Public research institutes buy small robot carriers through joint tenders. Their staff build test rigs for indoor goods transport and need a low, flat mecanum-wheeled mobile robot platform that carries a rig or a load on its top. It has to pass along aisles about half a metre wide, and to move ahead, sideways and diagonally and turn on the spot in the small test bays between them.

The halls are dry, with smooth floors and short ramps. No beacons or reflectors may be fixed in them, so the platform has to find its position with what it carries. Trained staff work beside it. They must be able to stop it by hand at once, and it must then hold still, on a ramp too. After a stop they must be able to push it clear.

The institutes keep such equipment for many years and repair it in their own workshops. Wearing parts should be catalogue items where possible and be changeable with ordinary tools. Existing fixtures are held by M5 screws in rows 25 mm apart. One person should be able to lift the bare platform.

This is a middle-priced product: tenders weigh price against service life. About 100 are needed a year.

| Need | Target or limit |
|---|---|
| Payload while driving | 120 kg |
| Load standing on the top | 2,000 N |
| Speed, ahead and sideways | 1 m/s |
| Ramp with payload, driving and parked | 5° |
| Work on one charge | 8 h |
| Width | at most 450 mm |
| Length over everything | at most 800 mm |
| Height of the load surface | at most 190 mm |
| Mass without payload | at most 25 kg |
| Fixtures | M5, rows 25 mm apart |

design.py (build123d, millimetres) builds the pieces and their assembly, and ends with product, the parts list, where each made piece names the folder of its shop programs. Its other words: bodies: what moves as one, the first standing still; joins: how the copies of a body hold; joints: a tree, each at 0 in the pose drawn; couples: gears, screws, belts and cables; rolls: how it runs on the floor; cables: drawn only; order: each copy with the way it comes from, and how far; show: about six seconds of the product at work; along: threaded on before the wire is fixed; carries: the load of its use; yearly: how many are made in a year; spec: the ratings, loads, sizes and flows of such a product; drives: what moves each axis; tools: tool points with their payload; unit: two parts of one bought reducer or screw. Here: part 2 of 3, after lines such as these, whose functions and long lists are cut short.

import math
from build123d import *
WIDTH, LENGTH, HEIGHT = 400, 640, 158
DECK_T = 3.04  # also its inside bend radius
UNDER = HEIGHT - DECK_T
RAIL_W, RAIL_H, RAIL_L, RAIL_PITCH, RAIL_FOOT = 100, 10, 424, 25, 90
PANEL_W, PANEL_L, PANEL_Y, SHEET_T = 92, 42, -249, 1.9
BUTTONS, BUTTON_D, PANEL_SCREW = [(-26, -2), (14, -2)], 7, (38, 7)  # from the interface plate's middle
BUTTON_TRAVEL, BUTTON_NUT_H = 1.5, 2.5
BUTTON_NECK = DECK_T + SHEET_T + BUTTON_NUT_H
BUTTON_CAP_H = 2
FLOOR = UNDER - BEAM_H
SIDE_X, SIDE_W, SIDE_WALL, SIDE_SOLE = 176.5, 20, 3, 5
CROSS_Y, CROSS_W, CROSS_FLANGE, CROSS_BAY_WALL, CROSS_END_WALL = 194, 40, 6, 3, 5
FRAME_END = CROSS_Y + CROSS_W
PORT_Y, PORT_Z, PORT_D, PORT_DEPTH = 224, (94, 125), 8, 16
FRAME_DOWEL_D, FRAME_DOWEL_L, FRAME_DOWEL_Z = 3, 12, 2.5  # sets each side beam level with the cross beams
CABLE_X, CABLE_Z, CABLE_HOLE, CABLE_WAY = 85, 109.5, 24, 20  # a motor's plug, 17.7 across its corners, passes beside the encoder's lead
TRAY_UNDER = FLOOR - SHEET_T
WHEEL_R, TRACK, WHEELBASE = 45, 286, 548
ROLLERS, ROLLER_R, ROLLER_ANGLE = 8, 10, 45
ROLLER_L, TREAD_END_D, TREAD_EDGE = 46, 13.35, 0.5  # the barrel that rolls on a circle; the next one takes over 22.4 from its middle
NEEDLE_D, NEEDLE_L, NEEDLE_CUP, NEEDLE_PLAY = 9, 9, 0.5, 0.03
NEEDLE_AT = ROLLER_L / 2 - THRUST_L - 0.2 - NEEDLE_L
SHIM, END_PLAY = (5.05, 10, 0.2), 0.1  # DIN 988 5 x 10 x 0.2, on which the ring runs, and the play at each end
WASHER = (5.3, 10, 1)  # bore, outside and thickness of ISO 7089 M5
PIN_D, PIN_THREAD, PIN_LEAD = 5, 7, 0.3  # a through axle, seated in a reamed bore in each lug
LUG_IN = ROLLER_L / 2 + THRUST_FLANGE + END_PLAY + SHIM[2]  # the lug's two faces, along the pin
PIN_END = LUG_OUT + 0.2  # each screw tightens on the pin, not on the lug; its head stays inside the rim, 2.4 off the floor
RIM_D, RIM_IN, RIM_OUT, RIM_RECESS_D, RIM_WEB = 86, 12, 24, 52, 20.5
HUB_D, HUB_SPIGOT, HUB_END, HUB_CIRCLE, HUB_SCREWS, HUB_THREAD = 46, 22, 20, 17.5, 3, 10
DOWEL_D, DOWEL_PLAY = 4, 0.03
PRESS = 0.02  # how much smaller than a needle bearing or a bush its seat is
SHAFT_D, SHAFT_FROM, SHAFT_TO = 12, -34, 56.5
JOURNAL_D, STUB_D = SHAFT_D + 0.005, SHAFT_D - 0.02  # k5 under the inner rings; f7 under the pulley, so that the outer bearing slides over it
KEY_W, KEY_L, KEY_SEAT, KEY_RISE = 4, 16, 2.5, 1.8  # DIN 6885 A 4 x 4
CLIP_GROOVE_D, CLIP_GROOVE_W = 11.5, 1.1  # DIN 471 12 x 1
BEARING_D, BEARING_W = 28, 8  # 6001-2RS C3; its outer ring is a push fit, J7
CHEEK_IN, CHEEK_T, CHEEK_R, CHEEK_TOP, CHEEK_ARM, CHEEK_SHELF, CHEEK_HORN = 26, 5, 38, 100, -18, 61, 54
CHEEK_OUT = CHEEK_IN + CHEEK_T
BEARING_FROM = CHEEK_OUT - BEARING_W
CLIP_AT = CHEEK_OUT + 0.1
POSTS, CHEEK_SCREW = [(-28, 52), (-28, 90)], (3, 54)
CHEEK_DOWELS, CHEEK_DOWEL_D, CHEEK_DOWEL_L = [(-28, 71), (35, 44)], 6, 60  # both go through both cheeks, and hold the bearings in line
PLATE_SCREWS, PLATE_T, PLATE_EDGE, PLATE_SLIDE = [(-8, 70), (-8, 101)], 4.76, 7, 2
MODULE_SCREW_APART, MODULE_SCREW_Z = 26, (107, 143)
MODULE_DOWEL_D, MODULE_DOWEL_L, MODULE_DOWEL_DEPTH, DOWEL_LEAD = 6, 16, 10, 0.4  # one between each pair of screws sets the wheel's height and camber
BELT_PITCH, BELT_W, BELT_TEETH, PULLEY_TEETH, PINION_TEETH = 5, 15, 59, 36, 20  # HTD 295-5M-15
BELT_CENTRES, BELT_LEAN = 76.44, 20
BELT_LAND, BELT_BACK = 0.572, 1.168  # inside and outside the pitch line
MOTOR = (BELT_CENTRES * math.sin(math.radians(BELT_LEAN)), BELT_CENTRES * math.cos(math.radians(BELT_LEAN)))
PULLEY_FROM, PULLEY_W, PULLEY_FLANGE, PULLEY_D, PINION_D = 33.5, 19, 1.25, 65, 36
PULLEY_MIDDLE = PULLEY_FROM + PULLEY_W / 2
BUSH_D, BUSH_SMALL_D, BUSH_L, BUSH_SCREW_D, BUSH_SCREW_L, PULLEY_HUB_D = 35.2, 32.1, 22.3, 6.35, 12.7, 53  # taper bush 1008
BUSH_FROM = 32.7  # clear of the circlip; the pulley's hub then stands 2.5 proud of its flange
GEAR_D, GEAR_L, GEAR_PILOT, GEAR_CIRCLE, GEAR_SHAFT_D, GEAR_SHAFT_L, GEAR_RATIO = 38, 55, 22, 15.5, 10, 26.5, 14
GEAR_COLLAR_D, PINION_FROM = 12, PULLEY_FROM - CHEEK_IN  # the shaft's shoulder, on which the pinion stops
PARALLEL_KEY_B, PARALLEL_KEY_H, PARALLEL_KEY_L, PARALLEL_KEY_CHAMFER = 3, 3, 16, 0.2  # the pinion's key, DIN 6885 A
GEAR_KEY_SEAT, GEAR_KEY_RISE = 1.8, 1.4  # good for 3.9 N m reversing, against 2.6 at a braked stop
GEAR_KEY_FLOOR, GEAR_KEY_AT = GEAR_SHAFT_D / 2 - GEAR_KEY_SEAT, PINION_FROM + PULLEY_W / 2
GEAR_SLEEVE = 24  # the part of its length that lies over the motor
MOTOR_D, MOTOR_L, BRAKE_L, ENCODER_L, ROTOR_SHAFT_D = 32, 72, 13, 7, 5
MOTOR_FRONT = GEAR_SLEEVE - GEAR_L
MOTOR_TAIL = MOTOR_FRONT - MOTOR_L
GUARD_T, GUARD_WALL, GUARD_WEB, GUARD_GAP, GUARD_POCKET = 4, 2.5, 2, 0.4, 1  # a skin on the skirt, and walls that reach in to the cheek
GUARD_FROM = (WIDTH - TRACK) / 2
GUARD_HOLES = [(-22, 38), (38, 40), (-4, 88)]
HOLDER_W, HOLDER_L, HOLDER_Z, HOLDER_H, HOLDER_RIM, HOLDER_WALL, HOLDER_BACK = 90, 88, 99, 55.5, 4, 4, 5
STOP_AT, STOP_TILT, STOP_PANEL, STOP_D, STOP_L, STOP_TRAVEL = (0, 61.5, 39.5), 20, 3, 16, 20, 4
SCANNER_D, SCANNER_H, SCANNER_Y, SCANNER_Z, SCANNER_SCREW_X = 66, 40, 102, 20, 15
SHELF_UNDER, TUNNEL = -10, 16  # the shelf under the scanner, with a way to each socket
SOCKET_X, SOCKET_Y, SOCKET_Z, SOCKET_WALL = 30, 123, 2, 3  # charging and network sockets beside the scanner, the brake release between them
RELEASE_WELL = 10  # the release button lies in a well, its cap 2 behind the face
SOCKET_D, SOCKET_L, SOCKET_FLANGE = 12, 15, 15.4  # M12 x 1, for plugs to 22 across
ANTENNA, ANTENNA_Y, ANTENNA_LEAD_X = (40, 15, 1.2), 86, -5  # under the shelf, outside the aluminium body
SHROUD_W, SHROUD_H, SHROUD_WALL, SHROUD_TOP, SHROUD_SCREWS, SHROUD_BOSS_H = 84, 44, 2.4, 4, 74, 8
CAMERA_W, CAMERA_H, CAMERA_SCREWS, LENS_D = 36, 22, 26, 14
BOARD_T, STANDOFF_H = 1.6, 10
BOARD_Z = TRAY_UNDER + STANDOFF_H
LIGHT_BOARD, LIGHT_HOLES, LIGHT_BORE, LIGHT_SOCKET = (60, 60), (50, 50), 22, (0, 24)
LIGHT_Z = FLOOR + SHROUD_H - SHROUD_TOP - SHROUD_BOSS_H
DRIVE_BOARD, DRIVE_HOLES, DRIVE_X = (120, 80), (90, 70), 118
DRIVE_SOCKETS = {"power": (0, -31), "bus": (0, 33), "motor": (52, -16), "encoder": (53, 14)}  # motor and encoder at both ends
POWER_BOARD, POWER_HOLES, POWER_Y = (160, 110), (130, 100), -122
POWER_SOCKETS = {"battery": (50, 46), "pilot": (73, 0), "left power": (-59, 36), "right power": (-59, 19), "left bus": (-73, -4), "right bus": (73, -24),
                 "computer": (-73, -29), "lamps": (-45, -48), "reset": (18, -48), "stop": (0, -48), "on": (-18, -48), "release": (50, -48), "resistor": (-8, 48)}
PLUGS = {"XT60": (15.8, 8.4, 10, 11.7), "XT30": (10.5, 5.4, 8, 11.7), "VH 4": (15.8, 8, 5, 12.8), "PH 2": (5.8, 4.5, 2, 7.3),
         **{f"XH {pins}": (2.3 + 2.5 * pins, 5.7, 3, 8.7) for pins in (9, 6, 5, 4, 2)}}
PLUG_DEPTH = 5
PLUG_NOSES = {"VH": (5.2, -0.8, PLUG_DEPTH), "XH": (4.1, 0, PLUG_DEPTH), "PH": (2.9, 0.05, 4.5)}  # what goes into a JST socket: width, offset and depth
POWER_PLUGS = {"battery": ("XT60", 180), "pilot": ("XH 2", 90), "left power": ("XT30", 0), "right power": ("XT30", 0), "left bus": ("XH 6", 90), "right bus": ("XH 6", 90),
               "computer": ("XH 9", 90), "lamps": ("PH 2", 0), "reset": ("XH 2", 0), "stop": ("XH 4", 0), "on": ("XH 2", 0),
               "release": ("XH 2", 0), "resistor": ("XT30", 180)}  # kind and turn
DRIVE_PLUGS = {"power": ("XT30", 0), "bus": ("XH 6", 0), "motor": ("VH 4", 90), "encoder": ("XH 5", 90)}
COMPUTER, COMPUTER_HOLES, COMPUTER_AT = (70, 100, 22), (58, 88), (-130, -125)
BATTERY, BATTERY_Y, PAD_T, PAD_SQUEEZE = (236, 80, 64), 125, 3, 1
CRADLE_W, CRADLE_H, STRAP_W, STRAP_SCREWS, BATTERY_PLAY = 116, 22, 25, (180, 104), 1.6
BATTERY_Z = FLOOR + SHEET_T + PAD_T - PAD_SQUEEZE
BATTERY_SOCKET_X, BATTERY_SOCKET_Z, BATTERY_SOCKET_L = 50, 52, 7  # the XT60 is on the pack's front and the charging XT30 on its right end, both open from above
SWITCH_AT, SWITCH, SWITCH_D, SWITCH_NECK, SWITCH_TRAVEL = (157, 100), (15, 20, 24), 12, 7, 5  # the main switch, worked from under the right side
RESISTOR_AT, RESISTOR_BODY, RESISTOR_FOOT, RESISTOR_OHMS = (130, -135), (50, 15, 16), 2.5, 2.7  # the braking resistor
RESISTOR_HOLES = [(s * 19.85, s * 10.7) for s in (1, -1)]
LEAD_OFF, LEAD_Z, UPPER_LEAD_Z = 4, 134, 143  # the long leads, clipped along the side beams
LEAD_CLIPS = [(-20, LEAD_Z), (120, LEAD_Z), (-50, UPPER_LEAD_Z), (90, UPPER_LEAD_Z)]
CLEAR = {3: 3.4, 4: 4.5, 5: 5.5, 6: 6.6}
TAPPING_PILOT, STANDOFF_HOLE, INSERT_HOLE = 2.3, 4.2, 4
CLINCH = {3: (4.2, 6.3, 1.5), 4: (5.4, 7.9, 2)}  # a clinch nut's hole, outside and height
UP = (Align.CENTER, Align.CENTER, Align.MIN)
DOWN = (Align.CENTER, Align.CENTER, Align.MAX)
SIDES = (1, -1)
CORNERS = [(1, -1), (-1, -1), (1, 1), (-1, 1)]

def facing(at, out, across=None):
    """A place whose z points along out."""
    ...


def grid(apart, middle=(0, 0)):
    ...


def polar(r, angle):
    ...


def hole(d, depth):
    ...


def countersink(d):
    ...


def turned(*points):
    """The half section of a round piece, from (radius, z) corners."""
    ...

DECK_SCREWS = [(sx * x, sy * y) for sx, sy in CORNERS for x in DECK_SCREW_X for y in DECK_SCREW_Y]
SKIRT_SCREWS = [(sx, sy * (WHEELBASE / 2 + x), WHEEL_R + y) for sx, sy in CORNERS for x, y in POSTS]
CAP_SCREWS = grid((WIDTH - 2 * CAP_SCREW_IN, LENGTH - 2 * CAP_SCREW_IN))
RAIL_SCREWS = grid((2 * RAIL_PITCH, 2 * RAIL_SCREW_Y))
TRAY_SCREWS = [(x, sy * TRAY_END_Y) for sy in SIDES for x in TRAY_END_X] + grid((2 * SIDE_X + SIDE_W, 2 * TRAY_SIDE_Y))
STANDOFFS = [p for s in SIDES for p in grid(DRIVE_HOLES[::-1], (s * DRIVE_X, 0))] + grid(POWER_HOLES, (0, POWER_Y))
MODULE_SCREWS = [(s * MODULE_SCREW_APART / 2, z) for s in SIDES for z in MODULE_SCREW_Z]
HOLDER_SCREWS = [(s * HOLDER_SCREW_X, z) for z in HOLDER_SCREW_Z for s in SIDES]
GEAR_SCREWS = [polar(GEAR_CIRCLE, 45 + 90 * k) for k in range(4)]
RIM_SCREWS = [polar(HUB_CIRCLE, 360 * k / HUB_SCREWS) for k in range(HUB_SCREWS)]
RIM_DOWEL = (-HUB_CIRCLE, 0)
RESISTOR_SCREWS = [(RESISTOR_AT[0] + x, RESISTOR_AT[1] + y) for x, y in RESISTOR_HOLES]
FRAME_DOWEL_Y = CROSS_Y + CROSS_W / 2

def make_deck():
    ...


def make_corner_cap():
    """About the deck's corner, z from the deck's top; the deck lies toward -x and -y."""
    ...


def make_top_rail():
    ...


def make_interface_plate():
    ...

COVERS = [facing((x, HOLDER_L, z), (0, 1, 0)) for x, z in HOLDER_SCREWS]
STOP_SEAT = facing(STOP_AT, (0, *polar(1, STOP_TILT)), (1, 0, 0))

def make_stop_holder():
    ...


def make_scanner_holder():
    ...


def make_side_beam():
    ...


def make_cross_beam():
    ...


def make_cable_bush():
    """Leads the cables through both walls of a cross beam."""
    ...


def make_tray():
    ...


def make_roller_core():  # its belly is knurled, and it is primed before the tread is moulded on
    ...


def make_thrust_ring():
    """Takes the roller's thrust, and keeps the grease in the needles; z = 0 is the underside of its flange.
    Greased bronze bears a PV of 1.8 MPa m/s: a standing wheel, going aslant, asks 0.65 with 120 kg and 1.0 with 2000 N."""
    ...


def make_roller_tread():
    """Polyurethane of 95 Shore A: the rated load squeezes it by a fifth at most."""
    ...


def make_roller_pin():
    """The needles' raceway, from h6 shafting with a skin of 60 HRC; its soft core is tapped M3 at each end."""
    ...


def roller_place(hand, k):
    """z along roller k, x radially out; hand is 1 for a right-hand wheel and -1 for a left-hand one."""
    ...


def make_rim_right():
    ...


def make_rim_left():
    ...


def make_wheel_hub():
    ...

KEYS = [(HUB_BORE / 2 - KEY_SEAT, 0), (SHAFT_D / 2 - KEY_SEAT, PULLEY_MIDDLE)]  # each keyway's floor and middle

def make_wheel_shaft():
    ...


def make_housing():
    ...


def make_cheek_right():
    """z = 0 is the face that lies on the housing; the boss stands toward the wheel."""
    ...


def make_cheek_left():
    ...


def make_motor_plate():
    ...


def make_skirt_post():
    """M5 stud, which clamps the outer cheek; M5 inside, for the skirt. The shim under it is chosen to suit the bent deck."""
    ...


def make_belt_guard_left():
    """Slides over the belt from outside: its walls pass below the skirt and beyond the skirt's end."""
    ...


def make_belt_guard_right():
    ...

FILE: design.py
# ---- The bay


def make_camera_shroud():
    ceiling = SHROUD_H - SHROUD_TOP
    with BuildPart() as shroud:
        with BuildSketch():
            RectangleRounded(SHROUD_W, SHROUD_W, 5)
        extrude(amount=SHROUD_H)
        with BuildSketch():
            Rectangle(SHROUD_W - 2 * SHROUD_WALL, SHROUD_W - 2 * SHROUD_WALL)
            with GridLocations(SHROUD_SCREWS + 4, SHROUD_SCREWS + 4, 2, 2):
                RectangleRounded(12, 12, 4, mode=Mode.SUBTRACT)
        extrude(amount=ceiling, mode=Mode.SUBTRACT)
        with Locations(*[(x, y, ceiling) for x, y in grid(LIGHT_HOLES)]):
            Cylinder(3.5, SHROUD_BOSS_H, align=DOWN)
        with Locations(*[facing((x, y, ceiling - SHROUD_BOSS_H), (0, 0, -1)) for x, y in grid(LIGHT_HOLES)], *[facing((x, y, 0), (0, 0, -1)) for x, y in grid((SHROUD_SCREWS, SHROUD_SCREWS))]):
            hole(TAPPING_PILOT, 9.5)
        with Locations((0, 0, SHROUD_H)):
            hole(LENS_D + 0.3, SHROUD_TOP)
            with GridLocations(CAMERA_SCREWS, CAMERA_SCREWS, 2, 2):
                hole(CLEAR[3], SHROUD_TOP)
        with Locations(facing((0, -SHROUD_W / 2, LIGHT_Z - FLOOR - 4), (0, -1, 0))):
            hole(8, SHROUD_WALL)  # for the lamps' lead
    return shroud.part


def bare_board(size, holes, bore=0):
    with BuildPart() as board:
        with BuildSketch():
            RectangleRounded(*size, 3)
            with Locations(*grid(holes)):
                Circle(1.6, mode=Mode.SUBTRACT)
            if bore:
                Circle(bore / 2, mode=Mode.SUBTRACT)
        extrude(amount=BOARD_T)
    return board.part


def make_drive_board():
    return bare_board(DRIVE_BOARD, DRIVE_HOLES)


def make_power_board():
    return bare_board(POWER_BOARD, POWER_HOLES)


def make_light_board():
    return bare_board(LIGHT_BOARD, LIGHT_HOLES, LIGHT_BORE)


CRADLE_HALF, STRAP_HALF = (BATTERY[0] + BATTERY_PLAY + SHEET_T) / 2, (BATTERY[1] + BATTERY_PLAY + SHEET_T) / 2
STRAP_H = BATTERY_Z + BATTERY[2] - FLOOR - SHEET_T  # inside


def make_battery_cradle():
    with BuildPart() as cradle:
        Box(2 * CRADLE_HALF + SHEET_T, CRADLE_W, CRADLE_H, align=UP)
        fillet(cradle.edges().filter_by(Axis.Y).group_by(Axis.Z)[0], 2 * SHEET_T)
        with Locations((0, 0, SHEET_T)):
            Box(2 * CRADLE_HALF - SHEET_T, CRADLE_W, CRADLE_H, align=UP, mode=Mode.SUBTRACT)
        fillet(cradle.edges().filter_by(Axis.Y).filter_by_position(Axis.Z, SHEET_T - 0.1, SHEET_T + 0.1), SHEET_T)
        with Locations(*[(x, y, SHEET_T) for x, y in grid(STRAP_SCREWS)]):
            hole(CLEAR[4], SHEET_T)
    return cradle.part


def make_battery_strap():
    inner, outer = STRAP_HALF - SHEET_T / 2, STRAP_HALF + SHEET_T / 2
    half = [(inner, STRAP_H), (inner, 0), (CRADLE_W / 2, 0), (CRADLE_W / 2, SHEET_T), (outer, SHEET_T), (outer, STRAP_H + SHEET_T)]
    with BuildPart() as strap:
        with BuildSketch(Plane.YZ) as section:
            Polygon(*half, *[(-y, z) for y, z in half[::-1]], align=None)
            for corner, r in ((half[0], SHEET_T), (half[4], SHEET_T), (half[1], 2 * SHEET_T), (half[5], 2 * SHEET_T)):
                fillet(section.vertices().filter_by(lambda v: math.dist((abs(v.X), v.Y), corner) < 0.01), r)
        extrude(amount=STRAP_W / 2, both=True)
        with Locations(*[(0, s * STRAP_SCREWS[1] / 2, SHEET_T) for s in SIDES]):
            hole(CLEAR[4], SHEET_T)
    return strap.part


def make_battery_pad():
    with BuildPart() as pad:
        with BuildSketch():
            RectangleRounded(BATTERY[0] - 20, BATTERY[1] - 10, 5)
        extrude(amount=PAD_T)
    return pad.part


# ---- Bought units

BELT_R1, BELT_R2 = (n * BELT_PITCH / (2 * math.pi) for n in (PULLEY_TEETH, PINION_TEETH))
BELT_SLOPE = math.asin((BELT_R1 - BELT_R2) / BELT_CENTRES)
BELT_RUN = BELT_CENTRES * math.cos(BELT_SLOPE)
PULLEY_PHASE = 90 - math.degrees(BELT_SLOPE) + 180 / PULLEY_TEETH
PINION_PHASE = 90 - math.degrees(BELT_SLOPE + (BELT_PITCH / 2 - BELT_RUN) / BELT_R2) + 360 * 10 / PINION_TEETH


def belt_point(s, h):
    """s along the pitch line, clockwise from the top of the wheel pulley, and h outside it."""
    a, wrap = BELT_SLOPE, BELT_R2 * (math.pi - 2 * BELT_SLOPE)
    if s < BELT_RUN:
        return (BELT_R1 + h) * math.sin(a) + s * math.cos(a), (BELT_R1 + h) * math.cos(a) - s * math.sin(a)
    if (s := s - BELT_RUN) < wrap:
        t = math.pi / 2 - a - s / BELT_R2
        return BELT_CENTRES + (BELT_R2 + h) * math.cos(t), (BELT_R2 + h) * math.sin(t)
    if (s := s - wrap) < BELT_RUN:
        return BELT_CENTRES + (BELT_R2 + h) * math.sin(a) - s * math.cos(a), -(BELT_R2 + h) * math.cos(a) - s * math.sin(a)
    t = a - math.pi / 2 - (s - BELT_RUN) / BELT_R1
    return (BELT_R1 + h) * math.cos(t), (BELT_R1 + h) * math.sin(t)


def make_belt():
    tooth = [(-1.8, 0), (-1.4, 1), (-0.7, 1.9), (0.7, 1.9), (1.4, 1), (1.8, 0)]
    inside = [belt_point((k + 0.5) * BELT_PITCH + s, -BELT_LAND - deep) for k in range(BELT_TEETH) for s, deep in tooth]
    (x1, y1), (x2, y2) = belt_point(0, BELT_BACK), belt_point(BELT_RUN, BELT_BACK)
    with BuildPart() as belt:
        with BuildSketch():
            with BuildLine():
                Line((x1, y1), (x2, y2))
                ThreePointArc((x2, y2), (BELT_CENTRES + BELT_R2 + BELT_BACK, 0), (x2, -y2))
                Line((x2, -y2), (x1, -y1))
                ThreePointArc((x1, -y1), (-BELT_R1 - BELT_BACK, 0), (x1, y1))
            make_face()
            Polygon(*inside[::-1], align=None, mode=Mode.SUBTRACT)
        extrude(amount=BELT_W / 2, both=True)
    return belt.part


def toothed_wheel(teeth, flange_d, phase):
    tip = teeth * BELT_PITCH / (2 * math.pi) - BELT_LAND
    with BuildPart() as wheel:
        with BuildSketch():
            Circle(tip)
            with PolarLocations(tip, teeth, start_angle=phase):
                SlotOverall(4.4, 3.2, mode=Mode.SUBTRACT)
        extrude(amount=PULLEY_W)
        with Locations((0, 0, 0), (0, 0, PULLEY_W - PULLEY_FLANGE)):
            Cylinder(flange_d / 2, PULLEY_FLANGE, align=UP)
    return wheel.part


BUSH_SCREWS, BUSH_JACK = [polar(BUSH_D / 2 - 0.5, a) for a in (20, 160)], polar(BUSH_D / 2 - 0.5, -60)


def make_wheel_pulley():
    blank = toothed_wheel(PULLEY_TEETH, PULLEY_D, PULLEY_PHASE)
    with BuildPart() as pulley:
        with Locations((0, 0, PULLEY_FROM - BUSH_FROM)):
            add(blank)
        Cylinder(PULLEY_HUB_D / 2, BUSH_L, align=UP)
        Cone(BUSH_SMALL_D / 2, BUSH_D / 2, BUSH_L, align=UP, mode=Mode.SUBTRACT)
        with Locations(*[(x, y, BUSH_L) for x, y in BUSH_SCREWS + [BUSH_JACK]]):
            hole(BUSH_SCREW_D, BUSH_SCREW_L + 2)
    return pulley.part


def make_taper_bush():
    with BuildPart() as bush:
        Cone(BUSH_SMALL_D / 2, BUSH_D / 2, BUSH_L, align=UP)
        with Locations((0, 0, BUSH_L)):
            hole(STUB_D - PRESS, BUSH_L)  # as drawn tight
            with Locations(*BUSH_SCREWS, BUSH_JACK):
                hole(BUSH_SCREW_D, BUSH_SCREW_L + 2)
        Box(SHAFT_D / 2 + KEY_RISE, KEY_W, BUSH_L, align=(Align.MIN, Align.CENTER, Align.MIN), mode=Mode.SUBTRACT)
        Box(1, BUSH_D, BUSH_L, align=(Align.CENTER, Align.MIN, Align.MIN), mode=Mode.SUBTRACT)  # the slit
    return bush.part


def make_pinion():
    blank = toothed_wheel(PINION_TEETH, PINION_D, 0)
    with BuildPart() as pinion:
        add(blank)
        Hole(GEAR_SHAFT_D / 2 + 0.01)
        with Locations((0, 0, PULLEY_W), facing((0, 0, 0), (0, 0, -1))):
            countersink(GEAR_SHAFT_D + 0.6)
        Box(GEAR_SHAFT_D / 2 + GEAR_KEY_RISE, PARALLEL_KEY_B, PULLEY_W, align=(Align.MIN, Align.CENTER, Align.MIN), mode=Mode.SUBTRACT)
        with Locations(facing((PINION_D / 2, 0, PULLEY_W / 2), (1, 0, 0))):
            hole(4, PINION_D / 2)  # the set screw bears on the key
    return pinion.part


def round_about(d, z, angles):
    """Places on a cylinder, looking outward."""
    return [facing((*polar(d / 2, a), z), (*polar(1, a), 0)) for a in angles]


def case_screws(d, z):
    """The two screw heads on the underside of a motor's case."""
    with Locations(*round_about(d - 0.6, z, (220, 320))):
        Cylinder(2, 1.6, align=UP)
    with Locations(*round_about(d + 2.6, z, (220, 320))):
        hole(1.6, 0.9)


def make_gearhead():
    with BuildPart() as case:
        Cylinder(GEAR_D / 2, GEAR_L, align=DOWN)
        chamfer(case.edges().filter_by(GeomType.CIRCLE), 0.5)
        revolve(turned((GEAR_D / 2, -4.4), (GEAR_D / 2 - 0.4, -4), (GEAR_D / 2, -3.6)), Axis.Z, mode=Mode.SUBTRACT)  # the seam of its flange
        Cylinder(GEAR_PILOT / 2, 2, align=UP)
        with Locations((0, 0, 2)):
            hole(GEAR_COLLAR_D + 0.06, 22)
            hole(ROTOR_SHAFT_D + 0.06, GEAR_L)
        with Locations((0, 0, MOTOR_FRONT)):
            hole(MOTOR_D, GEAR_SLEEVE)
        with Locations(*GEAR_SCREWS):
            hole(3, 8)
        with Locations(*round_about(GEAR_D, -7, range(0, 360, 90))):
            hole(3, 0.6)  # the sunk screws that hold its flange
    return case.part


def make_gearhead_shaft():
    with BuildPart() as shaft:
        Cylinder(GEAR_SHAFT_D / 2, GEAR_SHAFT_L, align=UP)
        chamfer(shaft.edges().group_by(Axis.Z)[-1], 0.5)
        with Locations((0, 0, PINION_FROM)):
            Cylinder(GEAR_COLLAR_D / 2, PINION_FROM + 19.9, align=DOWN)
        with BuildSketch(Plane.YZ.offset(GEAR_KEY_FLOOR)):
            with Locations((0, GEAR_KEY_AT)):
                SlotOverall(PARALLEL_KEY_L, PARALLEL_KEY_B, rotation=90)
        extrude(amount=PARALLEL_KEY_B, mode=Mode.SUBTRACT)
    return shaft.part


MOTOR_PLUG = (0, -22, -GEAR_L - 15)


def make_motor():
    with BuildPart() as motor:
        with Locations((0, 0, MOTOR_FRONT)):
            Cylinder(MOTOR_D / 2, MOTOR_L, align=DOWN)
        with Locations((0, 0, -GEAR_L)):
            Cylinder(GEAR_D / 2 - 0.5, 22, align=DOWN)  # the collar with its terminals
        with Locations(MOTOR_PLUG):
            Box(20, 10, 12)
        case_screws(GEAR_D - 1, MOTOR_PLUG[2])
        with Locations((0, 0, MOTOR_FRONT)):
            hole(ROTOR_SHAFT_D + 0.06, MOTOR_L)
        with Locations((0, 0, MOTOR_FRONT - 6)):
            hole(MOTOR_D - 5, MOTOR_L - 14)
    return motor.part


def make_motor_rotor():
    with BuildPart() as rotor:
        with Locations((0, 0, -20.2)):
            Cylinder(ROTOR_SHAFT_D / 2, -20.2 - MOTOR_TAIL + BRAKE_L + ENCODER_L - 3, align=DOWN)
        with Locations((0, 0, MOTOR_FRONT - 6.1)):
            Cylinder(MOTOR_D / 2 - 3, MOTOR_L - 14.2, align=DOWN)
    return rotor.part


def make_brake():
    with BuildPart() as brake:
        Cylinder(MOTOR_D / 2 - 1, BRAKE_L, align=DOWN)
        chamfer(brake.edges().filter_by(GeomType.CIRCLE), 0.5)
        case_screws(MOTOR_D - 2, -3.5)
        hole(ROTOR_SHAFT_D + 0.06, BRAKE_L)
    return brake.part


def make_encoder():
    with BuildPart() as encoder:
        Cylinder(MOTOR_D / 2 - 3, ENCODER_L, align=DOWN)
        fillet(encoder.edges().group_by(Axis.Z)[0], 1)
        hole(ROTOR_SHAFT_D + 0.06, ENCODER_L - 2.5)
    return encoder.part


def make_ring(bore, outside, width):
    """A washer, a standoff or one ring of a bearing, standing on z = 0."""
    with BuildPart() as ring:
        Cylinder(outside / 2, width, align=UP)
        Hole(bore / 2)
    return ring.part


def make_bearing_outer():
    with BuildPart() as ring:
        Cylinder(BEARING_D / 2, BEARING_W, align=UP)
        Hole(8.8)
        chamfer(ring.edges().filter_by(GeomType.CIRCLE).group_by(SortBy.RADIUS)[-1], 0.3)
        with Locations((0, 0, BEARING_W), facing((0, 0, 0), (0, 0, -1))):
            hole(24, 0.4)  # the seals lie back
    return ring.part


def make_needle_bearing():
    with BuildPart() as bearing:
        Cylinder(NEEDLE_D / 2, NEEDLE_L, align=UP)
        chamfer(bearing.edges().filter_by(GeomType.CIRCLE), 0.3)
        Hole((PIN_D + NEEDLE_PLAY) / 2)
        with Locations((0, 0, NEEDLE_L), facing((0, 0, 0), (0, 0, -1))):
            hole(PIN_D + 0.6, NEEDLE_CUP)  # the cup's lips
    return bearing.part


def make_circlip():
    inner, lug, across = CLIP_GROOVE_D / 2, 3.3, 3.35
    with BuildPart() as ring:
        with BuildSketch():
            with Locations((0, 0.35)):
                Circle(inner + 1.45)
            with Locations((-across, -0.6 * inner), (across, -0.6 * inner)):
                Rectangle(3.4, inner + lug, align=(Align.CENTER, Align.MAX))
            Circle(inner + lug, mode=Mode.INTERSECT)
            Circle(inner, mode=Mode.SUBTRACT)
            Rectangle(lug, inner + 2 * lug, align=(Align.CENTER, Align.MAX), mode=Mode.SUBTRACT)
            with Locations((-across, -6.55), (across, -6.55)):
                Circle(0.85, mode=Mode.SUBTRACT)
        extrude(amount=1)
    return ring.part


def make_key():
    with BuildPart() as key:
        with BuildSketch(Plane.YZ):
            SlotOverall(KEY_L, KEY_W, rotation=90)
        extrude(amount=KEY_W)
    return key.part


def make_parallel_key_key():
    with BuildPart() as key:
        with BuildSketch():
            SlotOverall(PARALLEL_KEY_L, PARALLEL_KEY_B)
        extrude(amount=PARALLEL_KEY_H)
        chamfer(key.faces().sort_by(Axis.Z)[0].edges() + key.faces().sort_by(Axis.Z)[-1].edges(), PARALLEL_KEY_CHAMFER)
    return key.part


BLADE, STOP_BLADES, BUTTON_BLADES, BLADE_PLUG_L = (2.8, 0.5), (6, 7), 4, 10  # 2.8 mm flat terminals
BUTTON_BODY_L = 12


def make_stop_body():
    with BuildPart() as body:
        Cylinder(13, 5, align=UP)
        fillet(body.edges().group_by(Axis.Z)[-1], 1.2)
        Cylinder(STOP_D / 2, 9.5, align=DOWN)
        Cylinder(STOP_D / 2 - 1, STOP_L - 5, align=DOWN)  # the contacts
        with GridLocations(*STOP_BLADES, 2, 2):
            Box(*BLADE, STOP_L, align=DOWN)
        with Locations((0, 0, 5)):
            hole(13.4, STOP_TRAVEL + 4)
    return body.part


def make_stop_head():
    with BuildPart() as head:
        revolve(turned((0, 1), (6.6, 1), (6.6, 5 + STOP_TRAVEL), (14, 5 + STOP_TRAVEL), (15.5, 12), (15, 27), (0, 27)), Axis.Z)
        fillet(head.edges().group_by(Axis.Z)[-1], 1.5)
        with BuildSketch(Plane.XY.offset(27)):  # the arrows that show how it is released
            for a in (30, 150, 270):
                SlotArc(CenterArc((0, 0), 11, a, 75), 1)
            Circle(3)
        extrude(amount=-0.6, mode=Mode.SUBTRACT)
    return head.part


def make_stop_nut():
    with BuildPart() as nut:
        Cylinder(10.5, 4, align=DOWN)
        with PolarLocations(10.5, 12):
            hole(2, 4)
        hole(STOP_D, 4)
    return nut.part


def make_stop_plug():
    with BuildPart() as plug:
        Box(12, 11, BLADE_PLUG_L, align=DOWN)
        chamfer(plug.edges().filter_by(Axis.Z), 1.5)
        with GridLocations(*STOP_BLADES, 2, 2):
            Box(*BLADE, 6, align=DOWN, mode=Mode.SUBTRACT)
    return plug.part


def make_button_plug():
    with BuildPart() as plug:
        Box(8, 5, BLADE_PLUG_L, align=DOWN)
        with GridLocations(BUTTON_BLADES, 0, 2, 1):
            Box(*BLADE[::-1], 6, align=DOWN, mode=Mode.SUBTRACT)
    return plug.part


def make_button_body():
    with BuildPart() as body:
        Cylinder(5, BUTTON_BODY_L, align=DOWN)
        Cylinder(BUTTON_D / 2, BUTTON_NECK, align=UP)
        with GridLocations(BUTTON_BLADES, 0, 2, 1):
            Box(*BLADE[::-1], BUTTON_BODY_L + 5, align=DOWN)
        with Locations((0, 0, BUTTON_NECK)):
            hole(3.1, 4 + BUTTON_TRAVEL)
    return body.part


def make_button_cap():
    with BuildPart() as cap:
        with Locations((0, 0, BUTTON_TRAVEL)):
            Cylinder(2.7, BUTTON_CAP_H, align=UP)
            fillet(cap.edges().group_by(Axis.Z)[-1], 0.8)
            Cylinder(1.5, 4 + BUTTON_TRAVEL, align=DOWN)
    return cap.part


def make_scanner():
    with BuildPart() as scanner:
        r = SCANNER_D / 2
        revolve(turned((0, 0), (r, 0), (r, 14), (r - 2, 15), (r - 2, 31), (r, 32), (r, SCANNER_H), (0, SCANNER_H)), Axis.Z)
        fillet(scanner.edges().group_by(Axis.Z)[-1], 3)
        with Locations(*[facing((s * SCANNER_SCREW_X, 0, 0), (0, 0, -1)) for s in SIDES]):
            hole(3, 7)
    return scanner.part


def make_panel_socket():
    with BuildPart() as socket:
        Box(SOCKET_FLANGE, SOCKET_FLANGE, 4, align=DOWN)
        Cylinder(SOCKET_D / 2, SOCKET_L, align=UP)
        with Locations((0, 0, SOCKET_L)):
            hole(8.4, 8)
    return socket.part


def make_antenna():
    with BuildPart() as antenna:
        with BuildSketch():
            RectangleRounded(*ANTENNA[:2], 1)
        extrude(amount=-ANTENNA[2])
    return antenna.part


def make_switch_body():
    """z = 0 lies on the tray; the neck points down through it."""
    with BuildPart() as body:
        Box(*SWITCH, align=UP)
        fillet(body.edges().filter_by(Axis.Z), 2)
        Cylinder(SWITCH_D / 2, SWITCH_NECK, align=DOWN)
        with Locations((0, 0, SWITCH[2])), GridLocations(0, SWITCH[1] / 2, 1, 2):
            Box(8, 8, 8, align=UP)  # the two screw terminals, under their boots
        with Locations(facing((0, 0, -SWITCH_NECK), (0, 0, -1))):
            hole(7.1, 12)
    return body.part


def make_switch_knob():
    with BuildPart() as knob:
        revolve(turned((0, 12), (3.5, 12), (3.5, 0), (4.5, 0), (4.5, -4), (5.5, -5), (5.5, -8), (0, -8)), Axis.Z)
    return knob.part


def make_braking_resistor():
    with BuildPart() as resistor:
        Box(*RESISTOR_BODY, align=UP)
        chamfer(resistor.edges().filter_by(Axis.X).group_by(Axis.Z)[-1], 4)
        with Locations(*RESISTOR_HOLES):
            Box(10, 8, RESISTOR_FOOT, align=UP)
            Cylinder(1.6, RESISTOR_FOOT, align=UP, mode=Mode.SUBTRACT)
    return resistor.part


def make_camera():
    with BuildPart() as camera:
        Box(CAMERA_W, CAMERA_W, CAMERA_H, align=UP)
        fillet(camera.edges().filter_by(Axis.Z), 3)
        Cylinder(LENS_D / 2, 19, align=DOWN)
        with Locations(facing((0, 0, -19), (0, 0, -1))):
            hole(LENS_D - 4, 1.5)
        with Locations(*[facing((x, y, 0), (0, 0, -1)) for x, y in grid((CAMERA_SCREWS, CAMERA_SCREWS))]):
            hole(3, 6)
        with Locations((-CAMERA_W / 2, 0, CAMERA_H / 2)):
            Box(6, 12, 7)  # USB socket
    return camera.part


COMPUTER_SOCKETS = {"antenna": -40, "network": -24, "power": -6, "camera": 14, "scanner": 32}  # along the top


def make_computer():
    with BuildPart() as computer:
        Box(*COMPUTER, align=UP)
        fillet(computer.edges().filter_by(Axis.Z), 3)
        with Locations((-10, 0, COMPUTER[2])), GridLocations(6, 0, 7, 1):
            Box(3.5, COMPUTER[1], 7, align=DOWN, mode=Mode.SUBTRACT)  # fins
        with Locations(*[(COMPUTER[0] / 2 - 12, y, COMPUTER[2]) for y in COMPUTER_SOCKETS.values()]):
            Box(8, 14, 3, align=UP)
        with Locations(*[facing((x, y, 0), (0, 0, -1)) for x, y in grid(COMPUTER_HOLES)]):
            hole(3, 6)
    return computer.part


BATTERY_SOCKETS = {"XT60": facing((BATTERY_SOCKET_X, -BATTERY[1] / 2, BATTERY_SOCKET_Z), (0, -1, 0), (1, 0, 0)),
                   "XT30": facing((BATTERY[0] / 2, 0, BATTERY_SOCKET_Z), (1, 0, 0), (0, 1, 0))}


def make_battery():
    with BuildPart() as battery:
        Box(*BATTERY, align=UP)
        fillet(battery.edges(), 4)
        for kind, place in BATTERY_SOCKETS.items():
            with BuildSketch(Plane(place)) as socket:
                Rectangle(*PLUGS[kind][:2])
                chamfer(socket.vertices().group_by(Axis.X)[0], PLUGS[kind][1] / 4)
            extrude(amount=BATTERY_SOCKET_L)
    return battery.part


HOLE_PLUG_HOLE = 10  # hole in the panel
HOLE_PLUG_HEAD = 13  # head diameter
HOLE_PLUG_TALL = 1.5  # head height above the panel
HOLE_PLUG_CROWN = 0.3  # how much of that is domed
HOLE_PLUG_DEEP = 9  # depth behind the panel's front
HOLE_PLUG_PANEL_MIN = 0.8  # thinnest panel
HOLE_PLUG_PANEL_MAX = 3.2  # thickest panel
HOLE_PLUG_WALL = 1.05  # finger thickness
HOLE_PLUG_FINGERS = 4  # fingers


def make_hole_plug_plug():
    ball = (HOLE_PLUG_HEAD ** 2 / 4 + HOLE_PLUG_CROWN ** 2) / (2 * HOLE_PLUG_CROWN)
    shank, barb = HOLE_PLUG_HOLE / 2 - 0.05, HOLE_PLUG_HOLE / 2 + 0.2 + HOLE_PLUG_HOLE * 0.01
    with BuildPart() as plug:
        with Locations((0, 0, HOLE_PLUG_TALL / 2)):
            Cylinder(HOLE_PLUG_HEAD / 2, HOLE_PLUG_TALL)
        with Locations((0, 0, HOLE_PLUG_TALL - ball)):
            Sphere(ball, mode=Mode.INTERSECT)  # the head's crown
        with Locations((0, 0, -HOLE_PLUG_DEEP / 2)):
            Cylinder(shank - 0.5, HOLE_PLUG_DEEP)
        with Locations((0, 0, -HOLE_PLUG_PANEL_MIN / 4)):
            Cylinder(shank, HOLE_PLUG_PANEL_MIN / 2)
        with Locations((0, 0, -(HOLE_PLUG_PANEL_MIN / 2 + HOLE_PLUG_PANEL_MAX + 0.6) / 2)):
            Cone(barb, shank, HOLE_PLUG_PANEL_MAX + 0.6 - HOLE_PLUG_PANEL_MIN / 2)  # long ramp: wedges behind thin and thick panels
        with Locations((0, 0, -(HOLE_PLUG_PANEL_MAX + 0.6 + HOLE_PLUG_DEEP) / 2)):
            Cone(shank - 0.5, barb, HOLE_PLUG_DEEP - HOLE_PLUG_PANEL_MAX - 0.6)
        with Locations((0, 0, -HOLE_PLUG_DEEP / 2)):
            Cylinder(shank - HOLE_PLUG_WALL, HOLE_PLUG_DEEP, mode=Mode.SUBTRACT)
        with Locations((0, 0, -HOLE_PLUG_DEEP / 2 - 0.4)):
            with PolarLocations(HOLE_PLUG_HOLE / 2, HOLE_PLUG_FINGERS):
                Box(HOLE_PLUG_HOLE * 0.5, 0.8 + HOLE_PLUG_HOLE * 0.06, HOLE_PLUG_DEEP - 0.8, mode=Mode.SUBTRACT)  # slots between the fingers
    return plug.part


def make_lead_clip():
    """z = 0 is its adhesive face; the lead runs along x."""
    with BuildPart() as clip:
        Box(16, 16, 1.5, align=UP)
        with BuildSketch(Plane.YZ):
            with Locations((0, LEAD_OFF)):
                Circle(3.4)
                Circle(2.2, mode=Mode.SUBTRACT)
                Rectangle(2.6, 4, align=(Align.CENTER, Align.MIN), mode=Mode.SUBTRACT)
        extrude(amount=4, both=True)
    return clip.part


def make_plug(kind):
    """z = 0 is the socket's top. An XT plug goes over its socket, keyed by two bevels; the others go into theirs, keyed by pins off the middle."""
    length, width, height, _ = PLUGS[kind]
    with BuildPart() as plug:
        if kind.startswith("XT"):
            with BuildSketch(Plane.XY.offset(-PLUG_DEPTH)) as socket:
                Rectangle(length, width)
                chamfer(socket.vertices().group_by(Axis.X)[0], width / 4)
            extrude(offset(socket.sketch, 0.8, mode=Mode.PRIVATE), amount=PLUG_DEPTH + height)
            extrude(socket.sketch, amount=PLUG_DEPTH, mode=Mode.SUBTRACT)
        else:
            nose, nose_y, depth = PLUG_NOSES[kind.split()[0]]
            Box(length, width, height, align=UP)
            with Locations((0, nose_y)):
                Box(length - 1.7, nose, depth, align=DOWN)
            with Locations((0, 0.55)):
                Box(length - 2.9, 1, depth, align=DOWN, mode=Mode.SUBTRACT)  # for the pins
    return plug.part


def socket_in_head(across_flats, z, depth):
    with BuildSketch(Plane.XY.offset(z)) as hexagon:
        RegularPolygon(across_flats / 2, 6, major_radius=False)
    extrude(hexagon.sketch, amount=-depth, mode=Mode.SUBTRACT)


def make_screw(kind, d, length):
    """ISO 4762 "cap", ISO 7380 "button", ISO 10642 "sunk", ISO 4026 "set" or a pan-head "tapping" screw."""
    r, tip = d / 2, [(0, -length), (0.4 * d, -length), (d / 2, 0.1 * d - length)]
    if kind == "cap":
        head = {3: 5.5, 4: 7, 5: 8.5, 6: 10}[d] / 2
        outline, key = [(r, 0), (head, 0), (head, 0.9 * d), (head - 0.1 * d, d), (0, d)], {3: 2.5, 4: 3, 5: 4, 6: 5}[d]
    elif kind == "button":
        outline, key = [(r, 0), (0.95 * d, 0), (0.95 * d, 0.08 * d), (0.75 * d, 0.35 * d), (0.42 * d, 0.55 * d), (0, 0.55 * d)], {3: 2, 4: 2.5}[d]
    elif kind == "sunk":
        outline, key = [(r, -0.62 * d), (1.12 * d, 0), (0, 0)], {3: 2, 4: 2.5, 5: 3}[d]
    elif kind == "set":
        outline, key = [(r, 0), (0, 0)], d / 2
    else:
        outline, key, tip = [(r, 0), (2.75, 0), (2.75, 1.4), (1.8, 2.4), (0, 2.4)], 2, [(0, -length), (0.3, -length), (r, 2.3 - length)]
    with BuildPart() as screw:
        revolve(turned(*tip, *outline), Axis.Z)
        socket_in_head(key, outline[-1][1], 0.42 * d)
    return screw.part


def make_nut(d, across_flats, height):
    with BuildPart() as nut:
        with BuildSketch():
            RegularPolygon(across_flats / 2, 6, major_radius=False, rotation=30)
            Circle(d / 2, mode=Mode.SUBTRACT)
        extrude(amount=height)
    return nut.part


def make_dowel(d, length):
    with BuildPart() as dowel:
        Cylinder(d / 2, length, align=UP)
        chamfer(dowel.edges().filter_by(GeomType.CIRCLE), d / 10)
    return dowel.part


def make_insert():
    with BuildPart() as insert:
        Cylinder(INSERT_HOLE / 2, 4, align=DOWN)
        Hole(1.5)
    return insert.part


def make_clinch_nut(size):
    shank, outside, height = CLINCH[size]
    with BuildPart() as nut:
        Cylinder(outside / 2, height, align=UP)
        Cylinder(shank / 2, 0.9, align=DOWN)
        Hole(size / 2)
    return nut.part


# ---- Places


def module(corner):
    """The module's own frame: x toward the robot's end, y up."""
    sx, sy = corner
    return facing((sx * TRACK / 2, sy * WHEELBASE / 2, WHEEL_R), (sy, 0, 0), (0, sy, 0))


def beside(corner, z, at=(0, 0)):
    """On the module, z outboard of the wheel's middle (inboard, if negative), facing away from the wheel."""
    side = corner[0] * corner[1] * (1 if z >= 0 else -1)
    return module(corner) * facing((*at, side * abs(z)), (0, 0, side), (1, 0, 0))


def along_belt(corner, z, at=(0, 0)):
    """As beside, with x along the belt."""
    return beside(corner, z, at) * Rot(0, 0, corner[0] * corner[1] * (90 - BELT_LEAN))


def hand(corner):
    return -corner[0] * corner[1]


def holder(sy):
    return Location((0, sy * FRAME_END, HOLDER_Z), (0, 0, 90 - 90 * sy))

def underneath(points, z=TRAY_UNDER):
    return [facing((x, y, z), (0, 0, -1), (1, 0, 0)) for x, y in points]


FLIP = Rot(180, 0, 0)
RIGHT_HAND, LEFT_HAND = ([c for c in CORNERS if hand(c) == h] for h in SIDES)
ROLLER_PLACES = [module(c) * roller_place(hand(c), k) for c in CORNERS for k in range(ROLLERS)]
ROLLER_ENDS = [place * end for place in ROLLER_PLACES for end in (Location(), FLIP)]
WHEEL_SIDES = [module(c) * side for c in CORNERS for side in (Location(), FLIP)]
GEARMOTORS = [beside(c, CHEEK_IN, MOTOR) * Rot(0, 0, 90 + 90 * hand(c)) for c in CORNERS]
PINIONS = [along_belt(c, CHEEK_IN, MOTOR) * Rot(0, 0, PINION_PHASE) for c in CORNERS]
DRIVE_BOARDS = [Location((s * DRIVE_X, 0, BOARD_Z), (0, 0, 90 * s)) for s in SIDES]
PLUG_SEATS = [(POWER_PLUGS[name], Pos(x, POWER_Y + y, BOARD_Z)) for name, (x, y) in POWER_SOCKETS.items()]
PLUG_SEATS += [(DRIVE_PLUGS[name], board * Location((end, y, 0), (0, 0, 180 * (end < 0)))) for board in DRIVE_BOARDS for name, (x, y) in DRIVE_SOCKETS.items() for end in sorted({x, -x})]
PLUG_PLACES = {kind: [seat * Location((0, 0, size[3]), (0, 0, turn)) for (its, turn), seat in PLUG_SEATS if its == kind] for kind, size in PLUGS.items()}
STOP = holder(-1) * STOP_SEAT
BATTERY_PLUG, CHARGING_PLUG = (Pos(0, BATTERY_Y, BATTERY_Z) * place * Pos(0, 0, BATTERY_SOCKET_L) for place in BATTERY_SOCKETS.values())
CHARGING, RELEASE, NETWORK = (holder(1) * facing((x, SOCKET_Y - SOCKET_WALL - back, SOCKET_Z), (0, 1, 0), (1, 0, 0)) for x, back in ((SOCKET_X, 0), (0, RELEASE_WELL), (-SOCKET_X, 0)))
BUTTON_PLACES = [Pos(x, PANEL_Y + y, UNDER) for x, y in BUTTONS] + [RELEASE]
BUTTON_NAMES, BUTTON_WALLS = ("on", "reset", "release"), (DECK_T + SHEET_T, DECK_T + SHEET_T, SOCKET_WALL)
MAIN_SWITCH = Location((*SWITCH_AT, FLOOR), (0, 0, 90))
ANTENNA_PLACE = holder(1) * Pos(0, ANTENNA_Y, SHELF_UNDER)
CAP_TURNS = (-90, 180, 0, 90)

if __name__ == "__main__":
    rim_right, rim_left, cheek_right, cheek_left = make_rim_right(), make_rim_left(), make_cheek_right(), make_cheek_left()
    side_beam, cross_beam, corner_cap, housing, motor_plate, post = make_side_beam(), make_cross_beam(), make_corner_cap(), make_housing(), make_motor_plate(), make_skirt_post()
    hub, shaft, core, tread, pin = make_wheel_hub(), make_wheel_shaft(), make_roller_core(), make_roller_tread(), make_roller_pin()
    needle_bearing, thrust_ring, shim, pinion_key = make_needle_bearing(), make_thrust_ring(), make_ring(*SHIM), make_parallel_key_key()
    washer, lead_clip, panel_socket, button_plug, cover = make_ring(*WASHER), make_lead_clip(), make_panel_socket(), make_button_plug(), make_hole_plug_plug()
    wheel_outer, wheel_inner, circlip, key = make_bearing_outer(), make_ring(SHAFT_D, 17.1, BEARING_W), make_circlip(), make_key()
    gearhead, gear_shaft, motor, rotor, brake, encoder = make_gearhead(), make_gearhead_shaft(), make_motor(), make_motor_rotor(), make_brake(), make_encoder()
    pulley, bush, pinion, belt = make_wheel_pulley(), make_taper_bush(), make_pinion(), make_belt()
    guard_right, guard_left = make_belt_guard_right(), make_belt_guard_left()
    drive_board, strap, cable_bush, button_body, button_cap = make_drive_board(), make_battery_strap(), make_cable_bush(), make_button_body(), make_button_cap()
    plug = {kind: make_plug(kind) for kind in PLUGS}
    socket_nut, button_nut, clinch_nut, resistor_nut = make_nut(SOCKET_D, 15, 3), make_nut(BUTTON_D, 9, BUTTON_NUT_H), make_clinch_nut(4), make_clinch_nut(3)
    frame_dowel, module_dowel = make_dowel(FRAME_DOWEL_D, FRAME_DOWEL_L), make_dowel(MODULE_DOWEL_D, MODULE_DOWEL_L)
    standoff, insert, rim_dowel, cheek_dowel = make_ring(3, STANDOFF_HOLE, STANDOFF_H), make_insert(), make_dowel(DOWEL_D, 2 * HUB_END), make_dowel(CHEEK_DOWEL_D, CHEEK_DOWEL_L)
    cap_m4x12, cap_m5x16, cap_m6x16 = (make_screw("cap", *size) for size in ((4, 12), (5, 16), (6, 16)))
    button_m3x6, button_m3x8, button_m3x10, button_m4x8 = (make_screw("button", *size) for size in ((3, 6), (3, 8), (3, 10), (4, 8)))
    sunk_m3x8, sunk_m3x25, sunk_m4x10, sunk_m4x12, sunk_m4x16, sunk_m4x20, sunk_m5x12 = (make_screw("sunk", *size) for size in ((3, 8), (3, 25), (4, 10), (4, 12), (4, 16), (4, 20), (5, 12)))
    set_m4x6, bush_screw, tapping = make_screw("set", 4, 6), make_screw("set", BUSH_SCREW_D, BUSH_SCREW_L), make_screw("tapping", 2.9, 9.5)

    assembly = Compound(children=[
        *[Location((0, s * CROSS_Y, FLOOR), (0, 0, 90 - 90 * s)) * cross_beam for s in (-1, 1)],  # Cross beam
        *[Location((s * SIDE_X, 0, FLOOR), (0, 0, 90 - 90 * s)) * side_beam for s in SIDES],  # Side beam
        *[facing((sx * (SIDE_X + SIDE_WALL), sy * PORT_Y, z), (sx, 0, 0)) * cap_m5x16 for sx in SIDES for sy in SIDES for z in PORT_Z],  # Beam screw
        *[facing((sx * (SIDE_X - FRAME_DOWEL_L / 2), sy * FRAME_DOWEL_Y, FLOOR + FRAME_DOWEL_Z), (sx, 0, 0)) * frame_dowel for sx, sy in CORNERS],  # Frame dowel
        *[facing((x, s * CROSS_Y, CABLE_Z), (0, -s, 0)) * cable_bush for s in (-1, 1) for x in (-CABLE_X, 0, CABLE_X)],  # Cable bush
        *[facing((s * SIDE_X, y, z), (-s, 0, 0), (0, 1, 0)) * lead_clip for s in SIDES for y, z in LEAD_CLIPS],  # Lead clip
        Location((0, 0, 0)) * make_deck(),  # Deck-1
        *[Pos(x, y, HEIGHT) * sunk_m4x10 for x, y in DECK_SCREWS],  # Deck screw
        *[facing((s * WIDTH / 2, y, z), (s, 0, 0)) * sunk_m5x12 for s, y, z in SKIRT_SCREWS],  # Skirt screw
        *[Location((sx * WIDTH / 2, sy * LENGTH / 2, HEIGHT), (0, 0, turn)) * corner_cap for (sx, sy), turn in zip(CORNERS, CAP_TURNS)],  # Corner cap
        *[Pos(x, y, UNDER) * insert for x, y in CAP_SCREWS],  # Cap insert
        *[Pos(x, y, HEIGHT) * sunk_m3x8 for x, y in CAP_SCREWS],  # Cap screw
        Location((0, 0, HEIGHT)) * make_top_rail(),  # Top rail-1
        *[Pos(x, y, HEIGHT + RAIL_H) * sunk_m4x20 for x, y in RAIL_SCREWS],  # Rail screw
        Location((0, PANEL_Y, HEIGHT)) * make_interface_plate(),  # Interface plate-1
        Location((PANEL_SCREW[0], PANEL_Y + PANEL_SCREW[1], HEIGHT + SHEET_T)) * button_m3x6,  # Interface screw-1
        *[place * button_body for place in BUTTON_PLACES],  # Button body
        *[place * Pos(0, 0, BUTTON_NECK) * button_cap for place in BUTTON_PLACES],  # Button cap
        *[place * Pos(0, 0, wall) * button_nut for place, wall in zip(BUTTON_PLACES, BUTTON_WALLS)],  # Button nut
        *[place * Pos(0, 0, -BUTTON_BODY_L) * button_plug for place in BUTTON_PLACES],  # Button plug
        holder(-1) * make_stop_holder(),  # Stop holder-1
        *[holder(-1) * place * cover for place in COVERS],  # Screw cover
        STOP * make_stop_body(),  # Stop body-1
        STOP * make_stop_head(),  # Stop head-1
        STOP * Pos(0, 0, -STOP_PANEL) * make_stop_nut(),  # Stop nut-1
        STOP * Pos(0, 0, 5 - STOP_L) * make_stop_plug(),  # Stop plug-1
        holder(1) * make_scanner_holder(),  # Scanner holder-1
        holder(1) * Pos(0, SCANNER_Y, SCANNER_Z) * make_scanner(),  # Laser scanner-1
        *[holder(1) * place * sunk_m3x25 for place in underneath([(s * SCANNER_SCREW_X, SCANNER_Y) for s in SIDES], 0)],  # Scanner screw
        CHARGING * panel_socket,  # Charging socket-1
        CHARGING * Pos(0, 0, SOCKET_WALL) * socket_nut,  # Socket nut-1
        NETWORK * panel_socket,  # Network socket-1
        NETWORK * Pos(0, 0, SOCKET_WALL) * socket_nut,  # Network nut-1
        ANTENNA_PLACE * make_antenna(),  # Antenna-1
        *[holder(s) * facing((x, HOLDER_BACK, z), (0, 1, 0)) * cap_m4x12 for s in (-1, 1) for x, z in HOLDER_SCREWS],  # Holder screw
        *[module(c) * housing for c in CORNERS],  # Housing
        *[facing((sx * TRACK / 2 + x, sy * (FRAME_END - CROSS_END_WALL), z), (0, -sy, 0)) * cap_m6x16 for sx, sy in CORNERS for x, z in MODULE_SCREWS],  # Module screw
        *[facing((sx * TRACK / 2, sy * (FRAME_END + MODULE_DOWEL_DEPTH), z), (0, -sy, 0)) * module_dowel for sx, sy in CORNERS for z in MODULE_SCREW_Z],  # Module dowel
        *[module(c) * Pos(0, 0, CHEEK_IN) * cheek_right for c in CORNERS],  # Cheek right
        *[module(c) * Pos(0, 0, -CHEEK_IN) * cheek_left for c in CORNERS],  # Cheek left
        *[module(c) * Pos(*at, -CHEEK_DOWEL_L / 2) * cheek_dowel for c in CORNERS for at in CHEEK_DOWELS],  # Cheek dowel
        *[beside(c, s * CHEEK_OUT, CHEEK_SCREW) * sunk_m4x12 for c in CORNERS for s in SIDES],  # Cheek front screw
        *[beside(c, -CHEEK_OUT, at) * cap_m5x16 for c in CORNERS for at in POSTS],  # Cheek screw
        *[beside(c, CHEEK_OUT, at) * washer for c in CORNERS for at in POSTS],  # Post shim
        *[beside(c, CHEEK_OUT + WASHER[2], at) * post for c in CORNERS for at in POSTS],  # Skirt post
        *[beside(c, s * BEARING_FROM) * wheel_outer for c in CORNERS for s in SIDES],  # Wheel bearing outer
        *[beside(c, s * BEARING_FROM) * wheel_inner for c in CORNERS for s in SIDES],  # Wheel bearing inner
        *[beside(c, s * (CLIP_AT + 0.05)) * circlip for c in CORNERS for s in SIDES],  # Circlip
        *[beside(c, 0) * shaft for c in CORNERS],  # Wheel shaft
        *[beside(c, z) * Pos(floor, 0, 0) * key for c in CORNERS for floor, z in KEYS],  # Key
        *[module(c) * hub for c in CORNERS],  # Wheel hub
        *[module(c) * side * rim_right for c in RIGHT_HAND for side in (Location(), FLIP)],  # Rim right
        *[module(c) * side * rim_left for c in LEFT_HAND for side in (Location(), FLIP)],  # Rim left
        *[module(c) * Pos(*RIM_DOWEL, -HUB_END) * rim_dowel for c in CORNERS],  # Rim dowel
        *[side * Pos(x, y, RIM_WEB) * sunk_m4x16 for side in WHEEL_SIDES for x, y in RIM_SCREWS],  # Rim screw
        *[place * core for place in ROLLER_PLACES],  # Roller core
        *[place * tread for place in ROLLER_PLACES],  # Roller tread
        *[place * pin for place in ROLLER_PLACES],  # Roller pin
        *[end * Pos(0, 0, NEEDLE_AT) * needle_bearing for end in ROLLER_ENDS],  # Roller bearing
        *[end * Pos(0, 0, ROLLER_L / 2) * thrust_ring for end in ROLLER_ENDS],  # Thrust ring
        *[end * Pos(0, 0, LUG_IN - SHIM[2]) * shim for end in ROLLER_ENDS],  # Thrust shim
        *[end * Pos(0, 0, PIN_END) * button_m3x6 for end in ROLLER_ENDS],  # Pin screw
        *[module(c) * Pos(0, 0, -hand(c) * (CHEEK_IN + PLATE_T / 2)) * motor_plate for c in CORNERS],  # Motor plate
        *[beside(c, CHEEK_IN + PLATE_T, at) * washer for c in CORNERS for at in PLATE_SCREWS],  # Plate washer
        *[beside(c, CHEEK_IN + PLATE_T + WASHER[2], at) * cap_m5x16 for c in CORNERS for at in PLATE_SCREWS],  # Plate screw
        *[place * gearhead for place in GEARMOTORS],  # Gearhead
        *[place * Pos(x, y, PLATE_T) * button_m3x10 for place in GEARMOTORS for x, y in GEAR_SCREWS],  # Gearhead screw
        *[place * motor for place in GEARMOTORS],  # Motor
        *[place * rotor for place in GEARMOTORS],  # Motor rotor
        *[place * Pos(0, 0, MOTOR_TAIL) * brake for place in GEARMOTORS],  # Brake
        *[place * Pos(0, 0, MOTOR_TAIL - BRAKE_L) * encoder for place in GEARMOTORS],  # Encoder
        *[place * gear_shaft for place in PINIONS],  # Gearhead shaft
        *[place * facing((GEAR_KEY_FLOOR, 0, GEAR_KEY_AT), (1, 0, 0), (0, 0, 1)) * pinion_key for place in PINIONS],  # Pinion key
        *[place * Pos(0, 0, PINION_FROM) * pinion for place in PINIONS],  # Pinion
        *[place * facing((GEAR_KEY_FLOOR + PARALLEL_KEY_H + 6, 0, GEAR_KEY_AT), (1, 0, 0)) * set_m4x6 for place in PINIONS],  # Pinion screw
        *[beside(c, BUSH_FROM) * pulley for c in CORNERS],  # Wheel pulley
        *[beside(c, BUSH_FROM) * bush for c in CORNERS],  # Taper bush
        *[beside(c, BUSH_FROM) * Pos(x, y, BUSH_L - 1.5) * bush_screw for c in CORNERS for x, y in BUSH_SCREWS],  # Bush screw
        *[along_belt(c, PULLEY_MIDDLE) * belt for c in CORNERS],  # Belt
        *[beside(c, GUARD_FROM) * guard_right for c in RIGHT_HAND],  # Belt guard right
        *[beside(c, GUARD_FROM) * guard_left for c in LEFT_HAND],  # Belt guard left
        *[beside(c, GUARD_FROM + GUARD_T, at) * sunk_m3x8 for c in CORNERS for at in GUARD_HOLES],  # Guard screw
        Location((0, 0, TRAY_UNDER)) * make_tray(),  # Tray-1
        *[place * button_m4x8 for place in underneath(TRAY_SCREWS)],  # Tray screw
        *[Pos(x, y, TRAY_UNDER) * standoff for x, y in STANDOFFS],  # Standoff
        *[place * drive_board for place in DRIVE_BOARDS],  # Drive board
        Location((0, POWER_Y, BOARD_Z)) * make_power_board(),  # Power board-1
        *[Pos(x, y, BOARD_Z + BOARD_T) * button_m3x6 for x, y in STANDOFFS],  # Board screw
        *[place * plug["XT60"] for place in PLUG_PLACES["XT60"] + [BATTERY_PLUG]],  # Plug XT60
        *[place * plug["XT30"] for place in PLUG_PLACES["XT30"] + [CHARGING_PLUG]],  # Plug XT30
        *[place * plug["VH 4"] for place in PLUG_PLACES["VH 4"]],  # Plug VH 4
        *[place * plug["XH 9"] for place in PLUG_PLACES["XH 9"]],  # Plug XH 9
        *[place * plug["XH 6"] for place in PLUG_PLACES["XH 6"]],  # Plug XH 6
        *[place * plug["XH 5"] for place in PLUG_PLACES["XH 5"]],  # Plug XH 5
        *[place * plug["XH 4"] for place in PLUG_PLACES["XH 4"]],  # Plug XH 4
        *[place * plug["XH 2"] for place in PLUG_PLACES["XH 2"]],  # Plug XH 2
        *[place * plug["PH 2"] for place in PLUG_PLACES["PH 2"]],  # Plug PH 2
        Location((*COMPUTER_AT, FLOOR)) * make_computer(),  # Computer-1
        *[place * button_m3x6 for place in underneath(grid(COMPUTER_HOLES, COMPUTER_AT))],  # Computer screw
        Location((0, 0, FLOOR)) * make_camera_shroud(),  # Camera shroud-1
        *[place * tapping for place in underneath(grid((SHROUD_SCREWS, SHROUD_SCREWS)))],  # Shroud screw
        Location((0, 0, FLOOR + SHROUD_H)) * make_camera(),  # Floor camera-1
        *[place * button_m3x8 for place in underneath(grid((CAMERA_SCREWS, CAMERA_SCREWS)), FLOOR + SHROUD_H - SHROUD_TOP)],  # Camera screw
        Location((0, 0, LIGHT_Z), (180, 0, 0)) * make_light_board(),  # Light board-1
        *[place * tapping for place in underneath(grid(LIGHT_HOLES), LIGHT_Z - BOARD_T)],  # Light screw
        Location((0, BATTERY_Y, FLOOR)) * make_battery_cradle(),  # Battery cradle-1
        Location((0, BATTERY_Y, FLOOR + SHEET_T)) * make_battery_pad(),  # Battery pad-1
        Location((0, BATTERY_Y, BATTERY_Z)) * make_battery(),  # Battery-1
        *[Pos(s * STRAP_SCREWS[0] / 2, BATTERY_Y, FLOOR + SHEET_T) * strap for s in SIDES],  # Battery strap
        *[place * clinch_nut for place in underneath(grid(STRAP_SCREWS, (0, BATTERY_Y)))],  # Clinch nut
        *[Pos(x, y, FLOOR + 2 * SHEET_T) * button_m4x8 for x, y in grid(STRAP_SCREWS, (0, BATTERY_Y))],  # Strap screw
        MAIN_SWITCH * make_switch_body(),  # Main switch-1
        MAIN_SWITCH * Pos(0, 0, -SWITCH_NECK) * make_switch_knob(),  # Switch knob-1
        MAIN_SWITCH * Pos(0, 0, -SHEET_T - 3) * socket_nut,  # Switch nut-1
        Location((*RESISTOR_AT, FLOOR)) * make_braking_resistor(),  # Braking resistor-1
        *[place * resistor_nut for place in underneath(RESISTOR_SCREWS)],  # Resistor nut
        *[Pos(x, y, FLOOR + RESISTOR_FOOT) * button_m3x6 for x, y in RESISTOR_SCREWS],  # Resistor screw
    ])


def copies(name, first=0, count=1):
    return [f"{name}-{first + k + 1}" for k in range(count)]


def share(name, k, count=1):
    """The copies of a piece that belong to module or roller k."""
    return copies(name, k * count, count)


def xyz(vector):
    return [round(v, 4) for v in vector]


def along(place, direction=(0, 0, 1)):
    return xyz((place * Pos(direction)).position - place.position)


def put(names, way=None, travel=30, **more):
    return {"put": names, **({"from": list(way), "travel": travel} if way else {}), **more}


def thread(male, d, pitch, start, end):
    return {"male": male, "d": d, "pitch": pitch, "from": list(start), "to": list(end)}


def made(name, material, finish, **more):
    return {name: {"folder": name.lower().replace(" ", "_"), "material": material, "finish": finish, **more}}


def bought(name, material, finish, grams, **more):
    return {"bought": name, "material": material, "finish": finish, "grams": grams, **more}


def rims(k):
    right = hand(CORNERS[k]) > 0
    return share("Rim right" if right else "Rim left", (RIGHT_HAND if right else LEFT_HAND).index(CORNERS[k]), 2)


def belt_guard(k):
    right = hand(CORNERS[k]) > 0
    return share("Belt guard right" if right else "Belt guard left", (RIGHT_HAND if right else LEFT_HAND).index(CORNERS[k]))
